Welders, body repairers and joiners often need a third hand: something that holds a flange, a tube or a board in place while both of their own are busy. They need locking C-clamp pliers that reach round an edge or over a raised lip, close with one squeeze of one hand, and then hold by themselves until freed on purpose. The user sets them to the work without tools. The clamping faces must lie flat on parallel work at every thickness, since a face that bites on its edge slips and marks the piece.

The tool lives in a workshop among spatter, grinding dust and damp, gets dropped, and sees a drop of oil now and then. It is used in gloves. It sells at a middle price: it must outlast cheap clamps, but it is bought in sets, so cost counts in every piece. We expect to sell 60,000 a year.

| Need | Target or limit |
|---|---|
| Clamping force | 2 kN |
| Thickness it locks on | thin sheet to 70 mm |
| Widest opening | at least 90 mm |
| Throat, closed, from centre of faces to front of handle | at least 75 mm |
| Lip cleared on either side of the work, closed | at least 35 mm |
| Length, closed on thin sheet | at most 310 mm |
| Over both handles at the grip, locked | at most 55 mm |
| Mass | at most 950 g |
| Hand force to lock at 2 kN | at most 350 N |
| Force to release from 2 kN, oiled | at most 80 N |
| Life | 20,000 lockings at 2 kN |

**Design reasoning**

**Two kilonewtons round a deep throat**

The throat and the force settle most of this tool. I put the screw's axis on x, with the pads' centre 113 mm ahead of the main pivot A. That leaves 81 mm of throat in front of the handle, and the C-arms stand about 43 mm clear of the clamping plane on each side. At 2 kN the moving jaw turns about A with 2000 × 113 = 226 N m.

A toggle has to hold that moment. The handle pivots on the jaw at B, a link pivots in the handle at C, and the link's round heel rests at T in the fixed handle. The line B–T passes 30 mm from A, so the toggle carries 226 / 0.0304 = 7.4 kN and the main rivet 8.5 kN. With only 20 mm of arm the toggle would carry 11.3 kN. A longer arm would push the moving handle further from the fixed one. As drawn, the grip is about 47 mm over both handles when closed and about 50 mm on 80 mm work, against the 55 mm allowed. Thick work is kinder: at 80 mm the toggle force falls to about 5.4 kN.

The fixed jaw has to pass its moment into a sheet-metal handle. Welding it to the handle's back is the obvious way. Two beads of 3 mm throat and 24 mm length would see 196 N m / 576 mm³ = 340 MPa, in metal the weld has spoiled. Instead a 23.5 mm tang goes through a window in the back, fills the channel and is copper brazed to both cheeks, where I estimate up to 85 MPa of shear. The tang bends at about 196 N m / 672 mm³ = 290 MPa, and its front corner sees roughly twice that, so the corner gets a 3 mm radius. A 19.5 mm tang would save 4 mm of throat but bend at 430 MPa, and I estimate that its front corner would last only 23,000 to 32,000 lockings. Both jaws are 42CrMo4 at 46 HRC, which yields at about 1350 MPa.

**Setting, locking and letting go**

For adjustment, a row of notches for the heel would be cheap. But the gap changes about 2.8 mm for each millimetre the heel moves, so notches 5 mm apart would step it by 14 mm. A 3/8-16 UNC screw pushes the heel instead. Eighteen turns, 28.6 mm, take the locked gap from zero to 80 mm, still on a full thread. Its lead angle is 3.4°, so it stays where it is set. The back of the handle's channel takes the heel's sideways thrust of 3.1 kN.

Over that range the jaw turns 42°, so solid tips would meet thick work on their edges. Each jaw therefore carries a swivelling pad. At 80 mm one pad has to tilt 23°, and both can tilt 33°. The jaw's rounded nose bears directly on the pad's back. The rivet floats in an oversize hole and only keeps the pad on.

Locked, C lies 0.6 mm past the line B–T. The load then presses a hump on the link against its stop with 7.4 kN × 0.6 mm / 36 mm, about 120 N. Going 2 mm past centre would feel safer but would more than triple the force that the release must overcome before friction.

That stop is the floor of a release lever nested in the moving handle. Pulling the handles apart would need no lever, but it takes a strong second hand. The lever's tail is 102 mm from its pivot and the hump about 11 mm, so 60 N at the tail gives some 570 N at the hump. The hump's long arc lets the contact move rearward, which gives force first and stroke afterwards. Lifting the lever 25° folds the toggle 11°, and the spring does the rest. The link's nose stops the handle at 50°, with the pads 102 mm apart at the widest setting.

The spring hooks from an eye in the moving jaw to a tab in the fixed handle. It is stretched from 44 to 71 mm when shut and pulls about 36 N. It also keeps the heel on the screw's tip.

**Steel by the ten thousand**

At 60,000 a year, dies pay for every piece but the spring. The jaws are forged from bent bar, so the grain follows the C. Blanked plate would put a torn edge on the inside of the curve, where the clamp pulls. Forging asks for 5° of draft, rounded edges and a 3 mm land for trimming. Grinding both faces brings the moving jaw to 7.0 mm and the fixed one to 7.3 mm, for a 7.4 mm channel.

The fixed handle is pressed from 2.5 mm 16MnCr5, which is soft enough to close its lips and neck with the jaw in place and can be case hardened afterwards. The moving handle (2 mm), lever (1.2 mm) and link (5 mm) are stamped from C45 and hardened. The pads need tight folds, so they are 2 mm DC01, carburised after forming. The screw is cold headed from 23MnB4 with rolled thread and knurl.

The toggle's rivets are also 23MnB4, with hardened journals and soft ends for setting. In double shear the 7 mm main rivet sees 8.5 kN / 77 mm² = 110 MPa, the 6 mm one at B 132 MPa and the 6.5 mm one at C 112 MPa. Nickel plating covers everything except the blackened spring. No piece comes finished from a catalogue; the spring is wound to drawing.

**Putting it together**

The tang goes into the window, the lips and neck are closed, and the cheeks are punched into a hole in the tang. These stakes hold the jaw while tang and neck seam are brazed in one pass. The neck is then tapped, and one quench hardens handle and jaw.

After plating, the pads are riveted on, the moving jaw is riveted in at A, and the spring is hooked up. Lever and link are riveted into the moving handle. The heel enters a keyhole behind the grip's lips and slides forward, and the rivet at B closes the loop. The screw goes in last, and the thread, heel and pivots are oiled.

**Against the brief**

- Clamping force, 2 kN: to be tested. The sums show no general yielding, but the heel presses the screw's tip at about 2750 MPa, so that line will bed in slightly, as will the pads' backs.
- Thickness: met, 0 to 80 mm.
- Opening: met, 102 mm.
- Throat: met, 81 mm closed. The moving pad swings some 33 mm toward the handle on 80 mm work, so reach shrinks there.
- Lip: met, about 43 mm. Set for thin sheet, though, the pads open only about 28 mm, so over a taller lip the tool has to be slid on from the side or the screw wound out first.
- Length: met, 281.6 mm on thin sheet. Set for 80 mm work, the screw brings it to 310 mm.
- Over the handles: met, about 47 mm closed and 50 mm on 80 mm work.
- Mass: met, about 865 g.
- Hand force: probably missed with the pads together. I estimate 335 to 370 N, and less on thick work. A shorter B–C would cure it, at the price of some opening. The 36.5 mm must therefore come down before dies are cut; the new length has to be worked out with the pivots' friction, and the opening has 12 mm to spare for it. The model still has the 36.5 mm.
- Release: to be tested. I estimate 50 to 70 N oiled, but about 130 N dry, when the lever's stroke may also just fall short. The tool must be kept oiled, and the lever's stroke reworked before dies are cut, so that it frees a dry toggle too.
- Life: to be tested. If life grows only with the cube of the stress saved, the tang's front corner should last about 23,000 × (430 / 290)³ = 75,000 lockings. Fatigue lives scatter widely, and a tang that snaps under load lets the work fall, so before release tests must show a safe margin over 20,000 lockings.
- Workshop use: to be tested. Nickel guards all but the blackened spring against damp, but damp on that spring, drops, dust and spatter on the thread, and knob and lever in gloves, are still to be tried.
- Cost: not worked out. Every piece has to be priced at 60,000 a year before dies are ordered.

Other points stay open. The screw has no outer stop and can be wound right out. Beyond the 80 mm setting it soon locks on less than a full thread, so it must get a stop, which isn't in the model yet. The neck has only 1.7 mm of wall outside the thread. The handle's waist reaches an estimated 670 MPa at wide settings, against a core that yields at about 950. The spring's hooks work near their limit, though over a small swing. Fatigue of waist and hooks over 20,000 lockings must be worked out before release.

design.py (build123d, millimetres) builds the pieces and their assembly, and ends with product, the parts list, where each made piece names the folder of its shop programs. Its other words: bodies: what moves as one, the first standing still; joins: how the copies of a body hold; joints: a tree, each at 0 in the pose drawn; after: joints that move first; stops: copies that meet at the end of a range; loops: pins that close a linkage; couples: gears, screws, belts and cables; springs: their two ends; order: each copy with the way it comes from, and how far; show: about six seconds of the product at work; stands: false if it is held, hung or bolted down; set: formed after fitting; yearly: how many are made in a year; spec: the ratings, loads, sizes and flows of such a product; turn: leaves its place by turning.

FILE: design.py
"""Locking C-clamp pliers with swivel pads, locked with the pads together.

Jaws, handles and lever share one frame: x along the screw, y toward the fixed jaw, z = 0 in the middle plane.
An outline is a list of corners (x, y, radius).
"""
from math import atan2, cos, degrees, dist, radians, sqrt, tan

from build123d import *


# Linkage
A = (0, -6)  # moving jaw in the fixed handle
B = (-8, -43)  # moving handle on the jaw
C = (25, -27.3)  # link in the moving handle, 0.6 mm past the line B-T
E = (50.5, -26.2)  # release lever
T = (85, -0.6)  # centre of the link's round heel
STAKE = (-17, 4.2)  # each cheek is punched into a hole in the fixed jaw's tang
EYE, EYE_D = (-1.2, -25.2), 3  # for the spring
PAD_X, PAD_Y = -113, 11.5  # pad rivets, on both sides of the screw's axis
PLAY = 0.2  # on a rivet's shank, and on each side of a jaw
TOGGLE_OPEN, TOGGLE_FREED, LEVER_LIFT = 50, 11.1, 25  # degrees; the lifted lever has turned the toggle so far

# Jaws
JAW_T, JAW_DRAFT, JAW_EDGE = 7, 5, 1.2
JAW_STOCK, TRIM_LAND = 0.25, 3  # ground off each face; left square where the flash is sheared off
BRAZE_GAP = 0.05
FIXED_JAW_T = JAW_T + 2 * (PLAY - BRAZE_GAP)  # fills the channel in which the moving jaw runs
NOSE_R, TILT, FLARE = 9.4, 33, 11.6  # the nose bears on the pad's back and its flanks stop the tilt
NOSE_Y = PAD_Y - NOSE_R / cos(radians(TILT))
FLARE_Y = NOSE_Y + FLARE * tan(radians(TILT))
ARM_OUTSIDE = [(PAD_X, NOSE_Y, NOSE_R), (PAD_X - FLARE, FLARE_Y, 2), (-118, 22, 25), (-117.6, 59.7, 17), (-80, 66.3, 200)]
ARM_INSIDE = [(-72, 46.5, 200), (-98.5, 42.8, 8), (-103.5, 29, 25), (-103.6, 17, 20), (PAD_X + FLARE, FLARE_Y, 2)]
TANG_FROM, TANG_TO, TANG_R = -27, -3.5, 1.5  # through the handle's back, and brazed to both cheeks
ROOT_R = 3  # between the tang's front and the shoulder, where the clamping force pulls hardest
BOSS_R = 10.5  # the moving jaw round A, 1.5 rivet diameters; the tang is hollowed to clear it
TANG = [(TANG_TO, 12.4, TANG_R), (TANG_TO, 5.7, 2), (-10.2, 2.2, BOSS_R + 1), (-12.5, -5, 3), (TANG_FROM, -7.5, 3), (TANG_FROM, 14.3, ROOT_R)]
FIXED_ROOT = [(-27.5, 66.5, 13), (-6.8, 23.5, 20), (4.3, 15, 2), (2.5, 11.95, 2), *TANG, (-31.2, 14.65, 1.5), (-38.5, 47.5, 9)]
SPUR = (20, -9, 2.5)  # meets the fixed handle's back just beyond the widest setting
MOVING_ROOT = [(-26.5, -68, 13), (-20.5, -51, 7), (0, -49.5, 6.5), (-2.5, -31.5, 2), (-6.2, -25, 3), (9, -13, 20), SPUR,
               (-6, 12.7, BOSS_R), (-11, -6.5, 4), (-22.5, -9.5, 15), (-33, -25, 30), (-39, -47.8, 8)]  # round the pivots
LUG, LUG_T = [(-9, -37, 2), (4.3, -26.7, 5), (2, -16, 2), (-9, -16, 2)], 3  # carries the spring's eye
RECESS = [(-22.3, -25.2, 1.5), (-10, -34.5, 1), (-16, -40.3, 6), (-22, -42.3, 6), (-28, -47.7, 1.5)]
PANEL_AT, PANEL, PANEL_ANGLE = (-22.5, 33.2), (17, 6.5), 109
RECESS_DEPTH, RECESS_DRAFT = 0.6, 30

# Fixed handle
FRAME_T = 2.5
GAP = JAW_T / 2 + PLAY  # half the room between the cheeks
CHEEK = GAP + FRAME_T
GRIP_R = 8.5
NECK_R, NECK_FROM, NECK_TO = 6.5, 126.5, 137.5  # tapped once its seam is brazed
# Sections: x, back, belly, half width, radius at the back, radius at the belly; the link's heel rides on a flat in the back
FRONT_ROWS = [(-35, 14.9, -34, CHEEK, 4, 4), (-15, 13.3, -34, CHEEK, 4, 4), (0, 12.1, -33, CHEEK, 4.1, 4), (15, 10.7, -30, CHEEK, 4.6, 4),
              (30, 9.4, -26, 6.3, 5.3, 4.2), (45, 8.6, -20.5, 6.8, 5.9, 4.8), (60, 8.4, -14.5, 7.6, 6.3, 5.6), (72, GRIP_R, -10.6, 8.3, 6.3, 6.3),
              (84, GRIP_R, -9.5, GRIP_R, 6.3, 6.5)]
REAR_ROWS = [(115, *FRONT_ROWS[-1][1:]), (119, 8.4, -9, 8.4, 6.7, 7), (123, 7.8, -7.9, 7.8, 7.1, 7.2),
             (NECK_FROM, NECK_R, -NECK_R, NECK_R, NECK_R - 0.1, NECK_R - 0.1)]
CHEEK_EDGE = [(145, 20, 0), (-32.5, 20, 0), (-31, -3, 60), (-20, -27, 15), (20, -18.2, 80), (53, -9.5, 45), (70, -9.3, 8)]
LIP_EDGE = [(80, -12, 0), (145, -12, 0)]
SLOT_FROM, SLOT_TO, SLOT_W = 60, 125.5, 5.6
KEYHOLE = (12.5, 9.4, 3)  # lets the link's lug in behind the lips
WINDOW_FROM, WINDOW_TO = TANG_FROM - ROOT_R + 0.5, TANG_TO + TANG_R  # clears the tang's fillets
WINDOW_AT, WINDOW = (WINDOW_FROM + WINDOW_TO) / 2, (WINDOW_TO - WINDOW_FROM, 2 * GAP)
DIMPLE_D, DIMPLE_DEPTH, STAKE_D = 5.4, 1.3, 4.5
TAB_X, TAB_L, TAB_W = 60, 9.5, 3  # lanced from the back for the spring
TAB = [(TAB_X + x, y, r) for x, y, r in [(0, 8.4, 0), (4, 2.9, 1), (7.5, 2.4, 0.5), (7.2, 0, 0.5), (2.6, 0.6, 3), (-2.1, 7, 0)]]

# Moving handle: its back is a line, an arc and a line
SHEET = 2
BACK_CENTRE, BACK_R, BACK_RISE, BACK_FALL = (59, -133.3), 100, 22, -4.5
WEB_X = 0.8  # the web ends behind the ears
STEP_FROM, STEP_TO = -22, -10  # along the front line, from the arc
HANDLE_W, HANDLE_R, EAR_W, EAR_R = 6.7, 4.5, GAP + SHEET, 7.5
HANDLE_EDGE = [(WEB_X, -55, 0), (WEB_X, -47.6, 0), (-5.2, -49.9, 0), (-11, -36.2, 0), (31, -18, 30), (67, -17.8, 150), (97, -23.7, 200),
               (133, -32.5, 5), (132, -45, 0), (40, -45, 0)]

# Release lever; its prongs reach forward to keep the link's eye in the middle of the handle
LEVER_T, LEVER_W, LEVER_R = 1.2, HANDLE_W - SHEET - PLAY, 2.3
LEVER_EDGE = [(46, -35, 0), (46, -27.2, 1.5), (28.5, -24.5, 2), (29.5, -20.3, 2), (69, -16, 20), (88, -18, 60), (116, -25.7, 150),
              (152.7, -33, 5), (151.7, -45, 0)]

# Link, from T along its own axis
LINK_T, LINK_L, LINK_ANGLE = 5, dist(C, T), degrees(atan2(T[1] - C[1], T[0] - C[0]))
HEEL_R = GRIP_R - FRAME_T - T[1]  # lies against the screw's flat tip and the back of the channel
HEEL = [(HEEL_R, side * (HEEL_R + 0.35), HEEL_R) for side in (-1, 1)]
# The hump's long arc rolls on the lever's floor: force first, then stroke
HUMP = [(-35.5, -5.4, 2.5), (-39, -14, 2.5), (-28, -20.5, 80), (-15.3, -24.4, 2.5), (-14.5, -18, 4), (-29, -5.3, 2.5)]
LINK_NOSE = [(-LINK_L, 7.1, 10), (-LINK_L - 10.5, 4.5, 2.5), (-LINK_L - 10.5, -2, 2.5), (-LINK_L - 1, -7.3, 7)]  # meets the moving handle's back when that is open
LINK_EDGE = [*LINK_NOSE, *HUMP, *HEEL, (-25, 5.4, 50)]
KEEPER_D, KEEPER_H = 6, 2  # a lug, half sheared from the heel, that the handle's lip keeps in the channel

# Screw, 3/8-16 UNC, from its tip
THREAD, PITCH = 9.525, 25.4 / 16
TIP_X, TIP_D, TIP_L = T[0] + HEEL_R, 7.5, 3
THREAD_FROM, THREAD_TO, SCREW_L = 5, 50.5, 53.5
KNOB_D, KNOB_L, KNOB_R = 18, 8.5, 2
KNURLS, KNURL_ANGLE, KNURL_DEPTH = 26, 30, 0.55

# Pads
PAD_T, HEM_R = 2, 1
PAD_D, PAD_W, PAD_HALF, PAD_EAR_END, EAR_BEND_R = 30, 18, 14.5, 18.5, 1
PAD_GAP = 0.04  # each face off the middle
PAD_HOLE_Z = PAD_Y - PAD_GAP
PAD_CHEEK = FIXED_JAW_T / 2 + PLAY + PAD_T
GROOVES, GROOVE_PITCH, GROOVE_W, GROOVE_DEPTH = 9, 2, 0.6, 0.15  # a knurl, coined both ways across the face

# Spring
SPRING_D, WIRE, COILS = 6.5, 0.9, 32
FRONT_HOOK, REAR_HOOK = 10, 6
SPRING_FREE = (COILS + 1) * WIRE + FRONT_HOOK + REAR_HOOK - 2 * WIRE  # inside the hooks
HOOKS = (-0.7, -25), (TAB_X + 4.6, 3.9)

# Rivets: shank, head, head height, grip; the three in the toggle carry 7 to 8.5 kN at 2 kN on the pads
MAIN_RIVET = (7, 10.5, 2.2, 2 * CHEEK)
HANDLE_RIVET = (6, 8.2, 1.9, 2 * EAR_W)
LINK_RIVET = (6.5, 8.4, 1.9, 2 * HANDLE_W)
LEVER_RIVET = (3.5, 5, 1.2, 2 * HANDLE_W)
PAD_RIVET = (4.5, 7.2, 1.8, 2 * PAD_CHEEK)
RIVET_RIM = 0.3

# Holes: centre, diameter
NOSE_HOLE = PAD_RIVET[0] + 0.8  # the pad floats on its rivet, so that the nose takes the load
FIXED_JAW_HOLES = [(STAKE, STAKE_D), ((PAD_X, PAD_Y), NOSE_HOLE)]
MOVING_JAW_HOLES = [(A, MAIN_RIVET[0] + PLAY), (B, HANDLE_RIVET[0] + PLAY), (EYE, EYE_D), ((PAD_X, -PAD_Y), NOSE_HOLE)]
MOVING_HANDLE_HOLES = [(B, HANDLE_RIVET[0] + 0.1), (C, LINK_RIVET[0] + 0.1), (E, LEVER_RIVET[0] + 0.1)]
MAIN_HOLE, LEVER_HOLE, LINK_HOLE, PAD_HOLE = MAIN_RIVET[0] + 0.1, LEVER_RIVET[0] + PLAY, LINK_RIVET[0] + PLAY, PAD_RIVET[0] + PLAY


def outline(corners):
    """A face from corners (x, y, radius), drawn anticlockwise."""
    if sum(a[0] * b[1] - b[0] * a[1] for a, b in zip(corners, corners[1:] + corners[:1])) < 0:
        corners = corners[::-1]
    face = Face(Wire.make_polygon([(x, y) for x, y, _ in corners]))
    for x, y, r in corners:
        if r:
            face = face.fillet_2d(r, [face.vertices().sort_by_distance((x, y, 0))[0]])
    return face


def section(plane, back, belly, half, back_r, belly_r, wall=0):
    """A rounded box that reaches from back to belly along the plane's x, less a wall all round."""
    inward = wall if back < belly else -wall
    back, belly, half, back_r, belly_r = back + inward, belly - inward, half - wall, back_r - wall, belly_r - wall
    return plane * outline([(back, half, back_r), (belly, half, belly_r), (belly, -half, belly_r), (back, -half, back_r)])


def forging(corners, thickness, edge=JAW_EDGE, land=TRIM_LAND):
    """A flat forging, parted in its middle plane, with draft and round edges."""
    with BuildPart() as blank:
        extrude(outline(corners), (thickness - land) / 2)
        draft(blank.faces().sort_by(Axis.Z)[1:-1], Plane.XY, JAW_DRAFT)
        fillet(blank.faces().sort_by(Axis.Z)[-1].edges(), edge)
        extrude(outline(corners), -land / 2)
        mirror(about=Plane.XY.offset(-land / 2))
    return Pos(Z=land / 2) * blank.part


def c_arm(root, side):
    """The outline of the jaw on that side of the screw's axis."""
    outside, inside = ([(x, side * y, r) for x, y, r in edge] for edge in (ARM_OUTSIDE, ARM_INSIDE))
    return outside + root + inside


def fixed_jaw_forging():
    with BuildPart() as jaw:
        add(forging(c_arm(FIXED_ROOT, 1), FIXED_JAW_T + 2 * JAW_STOCK))
        with BuildSketch(Plane.XY.offset(FIXED_JAW_T / 2 + JAW_STOCK)):
            with Locations(PANEL_AT):
                SlotOverall(*PANEL, PANEL_ANGLE)
        extrude(amount=-RECESS_DEPTH - JAW_STOCK, taper=RECESS_DRAFT, mode=Mode.SUBTRACT)
    return jaw.part


def moving_jaw_forging():
    with BuildPart() as jaw:
        add(forging(c_arm(MOVING_ROOT, -1), JAW_T + 2 * JAW_STOCK))
        add(forging(LUG, LUG_T, 1, 0.5))
        with BuildSketch(Plane.XY.offset(JAW_T / 2 + JAW_STOCK)):
            add(outline(RECESS))
        recess = extrude(amount=-RECESS_DEPTH - JAW_STOCK, taper=RECESS_DRAFT, mode=Mode.SUBTRACT)
        mirror(recess, Plane.XY, mode=Mode.SUBTRACT)
    return jaw.part


def finished_jaw(blank, thickness, holes):
    """Drilled, and ground on both faces."""
    with BuildPart() as jaw:
        add(blank)
        Box(300, 300, thickness, mode=Mode.INTERSECT)
        for centre, d in holes:
            with Locations(centre):
                Hole(d / 2)
    return jaw.part


def make_fixed_jaw():
    return finished_jaw(fixed_jaw_forging(), FIXED_JAW_T, FIXED_JAW_HOLES)


def make_moving_jaw():
    return finished_jaw(moving_jaw_forging(), JAW_T, MOVING_JAW_HOLES)


def fixed_hull(wall=0, belly=None):
    """The fixed handle as a solid, less a wall; a deep belly gives the straight walls that leave the press."""
    def cut(x, back, low, half, back_r, belly_r):
        return section(Plane.YZ.offset(x), back, belly or low, half, back_r, belly_r, wall)

    with BuildPart() as hull:
        loft([cut(*row) for row in FRONT_ROWS])
        extrude(cut(*FRONT_ROWS[-1]), REAR_ROWS[0][0] - FRONT_ROWS[-1][0], dir=(1, 0, 0))
        loft([cut(*row) for row in REAR_ROWS])
        extrude(cut(*REAR_ROWS[-1]), NECK_TO - NECK_FROM, dir=(1, 0, 0))
    return hull.part


def fixed_channel(lip_edge, belly=None):
    with BuildPart() as channel:
        add(fixed_hull(0, belly))
        add(fixed_hull(FRAME_T, belly), mode=Mode.SUBTRACT)
        extrude(outline(CHEEK_EDGE + lip_edge), 15, both=True, mode=Mode.INTERSECT)
        with Locations((WINDOW_AT, FRONT_ROWS[0][1])):
            Box(WINDOW[0], 14, WINDOW[1], mode=Mode.SUBTRACT)
        with Locations(A):
            Hole(MAIN_HOLE / 2)
        with Locations(Pos(NECK_TO) * Rot(Y=90)):
            Hole(THREAD / 2, NECK_TO - REAR_ROWS[1][0])
    return channel.part


def make_fixed_handle():
    """With the jaw's tang in it, its lips and neck are closed and its cheeks staked."""
    with BuildPart() as handle:
        add(fixed_channel(LIP_EDGE))
        with BuildSketch(Plane.XZ):  # the slot between the lips
            with Locations((SLOT_TO, 0)):
                RectangleRounded(SLOT_TO - SLOT_FROM, SLOT_W, 2, align=(Align.MAX, Align.CENTER))
                RectangleRounded(*KEYHOLE, align=(Align.MAX, Align.CENTER))
        extrude(amount=15, mode=Mode.SUBTRACT)
        with Locations((TAB_X, GRIP_R)):
            Box(TAB_L, 8, TAB_W, align=(Align.MIN, Align.CENTER, Align.CENTER), mode=Mode.SUBTRACT)
        extrude(outline(TAB), TAB_W / 2, both=True)
        with Locations(Pos(*STAKE), Pos(*STAKE) * Rot(X=180)):
            with Locations((0, 0, GAP)):
                Cone(STAKE_D / 4, STAKE_D / 2, DIMPLE_DEPTH, align=(Align.CENTER, Align.CENTER, Align.MAX))
            with Locations((0, 0, CHEEK)):
                Cone(0, DIMPLE_D, 2 * DIMPLE_DEPTH, mode=Mode.SUBTRACT)
    return handle.part


def back_plane(angle):
    """Square to the moving handle's back where it rises at this angle."""
    inward = Vector(0, 1).rotate(Axis.Z, angle)
    return Plane(Vector(BACK_CENTRE) + inward * BACK_R, x_dir=inward, z_dir=inward.rotate(Axis.Z, -90))


def moving_hull(wall=0):
    front, rear = back_plane(BACK_RISE), back_plane(BACK_FALL)
    wide, narrow = (0, 35, HANDLE_W, HANDLE_R, 4, wall), (0, 35, EAR_W, 4, 4, wall)
    with BuildPart() as hull:
        extrude(section(rear, *wide), 90, dir=rear.z_dir)
        revolve(section(rear, *wide), Axis(BACK_CENTRE, (0, 0, 1)), BACK_RISE - BACK_FALL)
        loft([section(front, *wide), section(front.offset(STEP_TO), *wide),
              section(front.offset(STEP_FROM), *narrow), section(front.offset(STEP_FROM - 20), *narrow)], ruled=True)
    return hull.part


def make_moving_handle():
    with BuildPart() as handle:
        add(moving_hull())
        add(moving_hull(SHEET), mode=Mode.SUBTRACT)
        with BuildSketch():
            add(outline(HANDLE_EDGE))
            with Locations(B):
                Circle(EAR_R)
        extrude(amount=15, both=True, mode=Mode.INTERSECT)
        with Locations((WEB_X, B[1])):
            Box(30, 30, 2 * GAP, align=(Align.MAX, Align.CENTER, Align.CENTER), mode=Mode.SUBTRACT)
        for centre, d in MOVING_HANDLE_HOLES:
            with Locations(centre):
                Hole(d / 2)
    return handle.part


def lever_hull(wall=0):
    return extrude(section(back_plane(BACK_FALL), SHEET, 35, LEVER_W, LEVER_R, LEVER_R, wall), 90, both=True, mode=Mode.PRIVATE)


def make_release_lever():
    """Lifting its tail raises its floor under the link's hump; its toe then stops on the handle's back."""
    with BuildPart() as lever:
        add(lever_hull())
        add(lever_hull(LEVER_T), mode=Mode.SUBTRACT)
        extrude(outline(LEVER_EDGE), 15, both=True, mode=Mode.INTERSECT)
        with Locations(E):
            Hole(LEVER_HOLE / 2)
    return lever.part


def make_toggle_link():
    with BuildPart() as link:
        extrude(outline(LINK_EDGE), LINK_T / 2, both=True)
        with Locations((-LINK_L, 0)):
            Hole(LINK_HOLE / 2)
        with Locations((0, 0, LINK_T / 2)):
            Cylinder(KEEPER_D / 2, 2 * KEEPER_H)
        with Locations((0, 0, -LINK_T / 2)):
            Cylinder(KEEPER_D / 2, 2 * KEEPER_H, mode=Mode.SUBTRACT)
    return link.part


def make_screw():
    """Along z from its flat tip."""
    with BuildPart() as screw:
        with BuildSketch(Plane.XZ):
            add(outline([(0, 0, 0), (TIP_D / 2, 0, 0.5), (TIP_D / 2, TIP_L, 0), (THREAD / 2, THREAD_FROM, 0), (THREAD / 2, SCREW_L, 0.5),
                         (KNOB_D / 2, SCREW_L, 0.5), (KNOB_D / 2, SCREW_L + KNOB_L, KNOB_R), (0, SCREW_L + KNOB_L, 0)]))
        revolve(axis=Axis.Z)
        for hand in (1, -1):  # diamond knurl
            with Locations((0, 0, SCREW_L + (KNOB_L - KNOB_R) / 2)), PolarLocations(KNOB_D / 2, KNURLS), Locations(Rot(X=hand * KNURL_ANGLE)):
                Box(KNURL_DEPTH * sqrt(2), KNURL_DEPTH * sqrt(2), 1.5 * KNOB_L, rotation=(0, 0, 45), mode=Mode.SUBTRACT)
    return screw.part


def make_pad():
    """Its face lies on z = 0, its rivet along y."""
    hem, fold, ear = PAD_T + HEM_R, PAD_HALF - PAD_T - HEM_R, PAD_CHEEK - PAD_T
    with BuildPart() as pad:
        with BuildSketch(Plane.YZ):  # one wing: hem, leg and ear
            with Locations((fold, hem)):
                Circle(hem)
                Circle(HEM_R, mode=Mode.SUBTRACT)
            Rectangle(fold, 2 * hem, align=Align.MIN, mode=Mode.SUBTRACT)
            Rectangle(fold, PAD_T, align=Align.MIN)
            add(outline([(fold, 2 * hem, 0), (PAD_CHEEK, 2 * hem, EAR_BEND_R), (PAD_CHEEK, PAD_EAR_END + 1, 0), (ear, PAD_EAR_END + 1, 0),
                         (ear, 2 * hem - PAD_T, EAR_BEND_R + PAD_T), (fold, 2 * hem - PAD_T, 0)]))
        extrude(amount=PAD_W, both=True)
        mirror(about=Plane.XZ)
        with BuildSketch(Plane.XZ):
            with Locations((0, PAD_EAR_END - PAD_W / 2)):
                Circle(PAD_W / 2)
                Rectangle(PAD_W, PAD_EAR_END, align=(Align.CENTER, Align.MAX))
            with Locations((0, PAD_HOLE_Z)):
                Circle(PAD_HOLE / 2, mode=Mode.SUBTRACT)
        extrude(amount=PAD_D, both=True, mode=Mode.INTERSECT)
        with BuildSketch():
            Circle(PAD_D / 2)
            Rectangle(PAD_D, 2 * fold, mode=Mode.INTERSECT)
        extrude(amount=PAD_T)
        with BuildSketch():
            with PolarLocations(0, 2, angular_range=180), GridLocations(0, GROOVE_PITCH, 1, GROOVES):
                Rectangle(GROOVES * GROOVE_PITCH, GROOVE_W)
        extrude(amount=GROOVE_DEPTH, mode=Mode.SUBTRACT)
    return pad.part


def rivet(shank, head, high, grip):
    """As set, with a dome at each end."""
    with BuildPart() as pin:
        with BuildSketch(Plane.XZ):
            with BuildLine():
                Polyline((0, grip / 2 + high), (0, 0), (shank / 2, 0), (shank / 2, grip / 2), (head / 2, grip / 2), (head / 2, grip / 2 + RIVET_RIM))
                TangentArc((0, grip / 2 + high), (head / 2, grip / 2 + RIVET_RIM), tangent=(1, 0))
            make_face()
        revolve(axis=Axis.Z)
        mirror(about=Plane.XY)
    return pin.part


def make_main_rivet():
    return rivet(*MAIN_RIVET)


def make_handle_rivet():
    return rivet(*HANDLE_RIVET)


def make_link_rivet():
    return rivet(*LINK_RIVET)


def make_lever_rivet():
    return rivet(*LEVER_RIVET)


def make_pad_rivet():
    return rivet(*PAD_RIVET)


def make_spring():
    """The coils as a plain tube, with a long hook for the jaw and a short one for the tab."""
    length = dist(*HOOKS)
    with BuildPart() as spring:
        with BuildSketch(Plane.XY.offset(FRONT_HOOK)):
            Circle(SPRING_D / 2)
            Circle(SPRING_D / 2 - WIRE, mode=Mode.SUBTRACT)
        extrude(amount=length - FRONT_HOOK - REAR_HOOK)
        with BuildSketch(Plane.XZ):
            with Locations((0, length / 2)):
                SlotOverall(length, SPRING_D - WIRE / 2, 90)
                SlotOverall(length - WIRE, SPRING_D - 1.5 * WIRE, 90, mode=Mode.SUBTRACT)
        extrude(amount=WIRE / 2, both=True)
    return spring.part


def at(point):
    return [*point, PAD_HALF]


def hinge(name, on, moves, point, **more):
    return {"name": name, "type": "hinge", "on": on, "moves": moves, "at": at(point), "axis": [0, 0, 1], **more}

if __name__ == "__main__":
    level = Pos(Z=PAD_HALF)
    pad, pad_rivet = make_pad(), make_pad_rivet()
    assembly = Compound(children=[
        level * make_fixed_handle(),  # Fixed handle-1
        level * make_fixed_jaw(),  # Fixed jaw-1
        level * make_moving_jaw(),  # Moving jaw-1
        level * make_moving_handle(),  # Moving handle-1
        level * make_release_lever(),  # Release lever-1
        level * Pos(*T) * Rot(Z=LINK_ANGLE) * make_toggle_link(),  # Toggle link-1
        level * Pos(TIP_X) * Rot(Y=90) * make_screw(),  # Adjusting screw-1
        *[level * Pos(PAD_X, side * PAD_GAP) * Rot(X=-90 * side) * pad for side in (1, -1)],  # Swivel pad
        *[level * Pos(PAD_X, side * PAD_Y) * pad_rivet for side in (1, -1)],  # Pad rivet
        level * Pos(*A) * make_main_rivet(),  # Main rivet-1
        level * Pos(*B) * make_handle_rivet(),  # Handle rivet-1
        level * Pos(*C) * make_link_rivet(),  # Link rivet-1
        level * Pos(*E) * make_lever_rivet(),  # Lever rivet-1
        level * Plane(HOOKS[0], x_dir=(0, 0, 1), z_dir=Vector(HOOKS[1]) - Vector(HOOKS[0])).location * make_spring(),  # Spring-1
    ])

JAW_STEEL = "alloy steel 42CrMo4"
CARBON_STEEL, FRAME_STRIP = "steel C45", "case-hardening steel 16MnCr5"
BOLT_STEEL, RIVET_STEEL = "bolt steel 23MnB4", "cold-heading steel C10C"
SATIN, BRIGHT = "satin nickel", "nickel"
product = {
    "name": "Locking C-clamp pliers with swivel pads",
    "yearly": 60000,
    "pieces": {
        "Fixed handle": {"folder": "fixed_handle", "material": FRAME_STRIP, "finish": SATIN, "set": True,
                         "threads": [{"male": False, "d": THREAD, "pitch": PITCH, "from": [NECK_FROM, 0, 0], "to": [NECK_TO, 0, 0]}]},
        "Fixed jaw": {"folder": "fixed_jaw", "material": JAW_STEEL, "finish": SATIN},
        "Moving jaw": {"folder": "moving_jaw", "material": JAW_STEEL, "finish": SATIN},
        "Moving handle": {"folder": "moving_handle", "material": CARBON_STEEL, "finish": SATIN},
        "Release lever": {"folder": "release_lever", "material": CARBON_STEEL, "finish": SATIN},
        "Toggle link": {"folder": "toggle_link", "material": CARBON_STEEL, "finish": SATIN},
        "Adjusting screw": {"folder": "screw", "material": BOLT_STEEL, "finish": BRIGHT,
                            "threads": [{"male": True, "d": THREAD, "pitch": PITCH, "from": [0, 0, THREAD_FROM], "to": [0, 0, THREAD_TO]}]},
        "Swivel pad": {"folder": "pad", "material": "steel DC01", "finish": SATIN},
        "Main rivet": {"folder": "main_rivet", "material": BOLT_STEEL, "finish": BRIGHT, "set": True},
        "Handle rivet": {"folder": "handle_rivet", "material": BOLT_STEEL, "finish": BRIGHT, "set": True},
        "Link rivet": {"folder": "link_rivet", "material": BOLT_STEEL, "finish": BRIGHT, "set": True},
        "Lever rivet": {"folder": "lever_rivet", "material": BOLT_STEEL, "finish": BRIGHT, "set": True},
        "Pad rivet": {"folder": "pad_rivet", "material": RIVET_STEEL, "finish": BRIGHT, "set": True},
        "Spring": {"folder": "spring", "material": "spring steel", "finish": "blackened steel"},
    },
    "bodies": {
        "frame": ["Fixed handle-1", "Fixed jaw-1", "Main rivet-1"],
        "screw": ["Adjusting screw-1"],
        "jaw": ["Moving jaw-1"],
        "handle": ["Moving handle-1", "Handle rivet-1", "Link rivet-1", "Lever rivet-1"],
        "link": ["Toggle link-1"],
        "lever": ["Release lever-1"],
        "fixed pad": ["Swivel pad-1", "Pad rivet-1"],
        "moving pad": ["Swivel pad-2", "Pad rivet-2"],
    },
    "joins": [
        ["Fixed jaw-1", "Fixed handle-1", "braze"],  # copper, in one pass with the neck's seam; the stakes hold the jaw till then
        ["Main rivet-1", "Fixed handle-1", "stake"],
        *[[f"{name} rivet-1", "Moving handle-1", "stake"] for name in ("Handle", "Link", "Lever")],
        *[[f"Pad rivet-{n}", f"Swivel pad-{n}", "stake"] for n in (1, 2)],
    ],
    "joints": [
        # From preload on thin sheet to work 80 mm thick, on a full thread; the screw has no outer stop
        {"name": "adjust", "type": "screw", "on": "frame", "moves": "screw", "at": at((TIP_X, 0)), "axis": [1, 0, 0], "pitch": PITCH,
         "range": [-2 * 360, 18 * 360], "after": {"toggle": TOGGLE_OPEN}},
        hinge("jaw", "frame", "jaw", A),
        {"name": "heel", "type": "turn-slide", "on": "frame", "moves": "link", "at": at(T), "axis": [1, 0, 0], "about": [0, 0, 1],
         "range": {"slide": [-2 * PITCH, 18 * PITCH], "turn": [-10, 23]}},
        hinge("toggle", "link", "handle", C, axis=[0, 0, -1], range=[0, TOGGLE_OPEN]),
        hinge("release", "handle", "lever", E, range=[0, LEVER_LIFT], after={"toggle": TOGGLE_FREED}, holds_by="hand"),
        hinge("fixed pad", "frame", "fixed pad", (PAD_X, PAD_Y), range=[-TILT, TILT], after={"toggle": TOGGLE_OPEN}, holds_by="load"),
        hinge("moving pad", "jaw", "moving pad", (PAD_X, -PAD_Y), range=[-TILT, TILT], after={"toggle": TOGGLE_OPEN}, holds_by="load"),
    ],
    "loops": [{"between": ["jaw", "handle"], "at": at(B), "axis": [0, 0, 1]}],
    # The spring keeps the link's heel on the screw's tip
    "couples": [{"follows": "heel.slide", "drive": "adjust", "ratio": PITCH / 360, "between": ["Toggle link-1", "Adjusting screw-1"]}],
    "stops": [{"joint": "toggle", "at": 0, "between": ["Toggle link-1", "Release lever-1"]},
              {"joint": "toggle", "at": TOGGLE_OPEN, "between": ["Toggle link-1", "Moving handle-1"]}],
    "springs": [{"copy": "Spring-1", "from": ["jaw", at(HOOKS[0])], "to": ["frame", at(HOOKS[1])]}],
    "order": [
        {"put": ["Fixed jaw-1"]},
        {"put": ["Fixed handle-1"], "from": [0, -1, 0], "travel": 30},  # closed and staked, then brazed, tapped, hardened and plated
        {"put": ["Swivel pad-1"], "from": [0, -1, 0], "travel": 25},
        {"put": ["Pad rivet-1"], "from": [0, 0, 1], "travel": 20},
        {"group": "arm", "steps": [
            {"put": ["Moving jaw-1"]},
            {"put": ["Swivel pad-2"], "from": [0, 1, 0], "travel": 25},
            {"put": ["Pad rivet-2"], "from": [0, 0, 1], "travel": 20}]},
        {"put": ["@arm"], "from": [0, -1, 0], "travel": 35},
        {"put": ["Main rivet-1"], "from": [0, 0, 1], "travel": 20},
        {"put": ["Spring-1"], "from": [0, -1, 0], "travel": 10},  # hooked into the eye, then stretched onto the tab
        {"group": "toggle", "steps": [
            {"put": ["Moving handle-1"]},
            {"put": ["Release lever-1"], "from": [0, 1, 0], "travel": 25},
            {"put": ["Lever rivet-1"], "from": [0, 0, 1], "travel": 20},
            {"put": ["Toggle link-1"], "from": [0, 1, 0], "travel": 25},
            {"put": ["Link rivet-1"], "from": [0, 0, 1], "travel": 20}]},
        {"put": ["@toggle"], "path": [[30, 0, 0], [3, -1.5, 0], [0, -25, 0]]},  # through the keyhole, and forward to the jaw
        {"put": ["Handle rivet-1"], "from": [0, 0, 1], "travel": 20},
        {"put": ["Adjusting screw-1"], "from": [1, 0, 0], "travel": 60},  # screwed in; thread, heel and pivots are then oiled
    ],
    "show": [
        {"move": {"release": LEVER_LIFT, "toggle": TOGGLE_FREED}, "seconds": 0.8},
        {"move": {"toggle": TOGGLE_OPEN}, "seconds": 1.1},
        {"move": {"release": 0, "fixed pad": 15, "moving pad": -20}, "seconds": 0.9},
        {"move": {"adjust": 5 * 360}, "seconds": 1.7},
        {"move": {"toggle": 0, "fixed pad": 5, "moving pad": -8}, "seconds": 1.5},
    ],
    "stands": False,
    "spec": {"size": [280, None, None], "grams": 865,
             "loads": [{"on": "Swivel pad-1", "newtons": 2000, "way": [0, 1, 0], "at": at((PAD_X, 0))},
                       {"on": "Swivel pad-2", "newtons": 2000, "way": [0, -1, 0], "at": at((PAD_X, 0))}]},
}
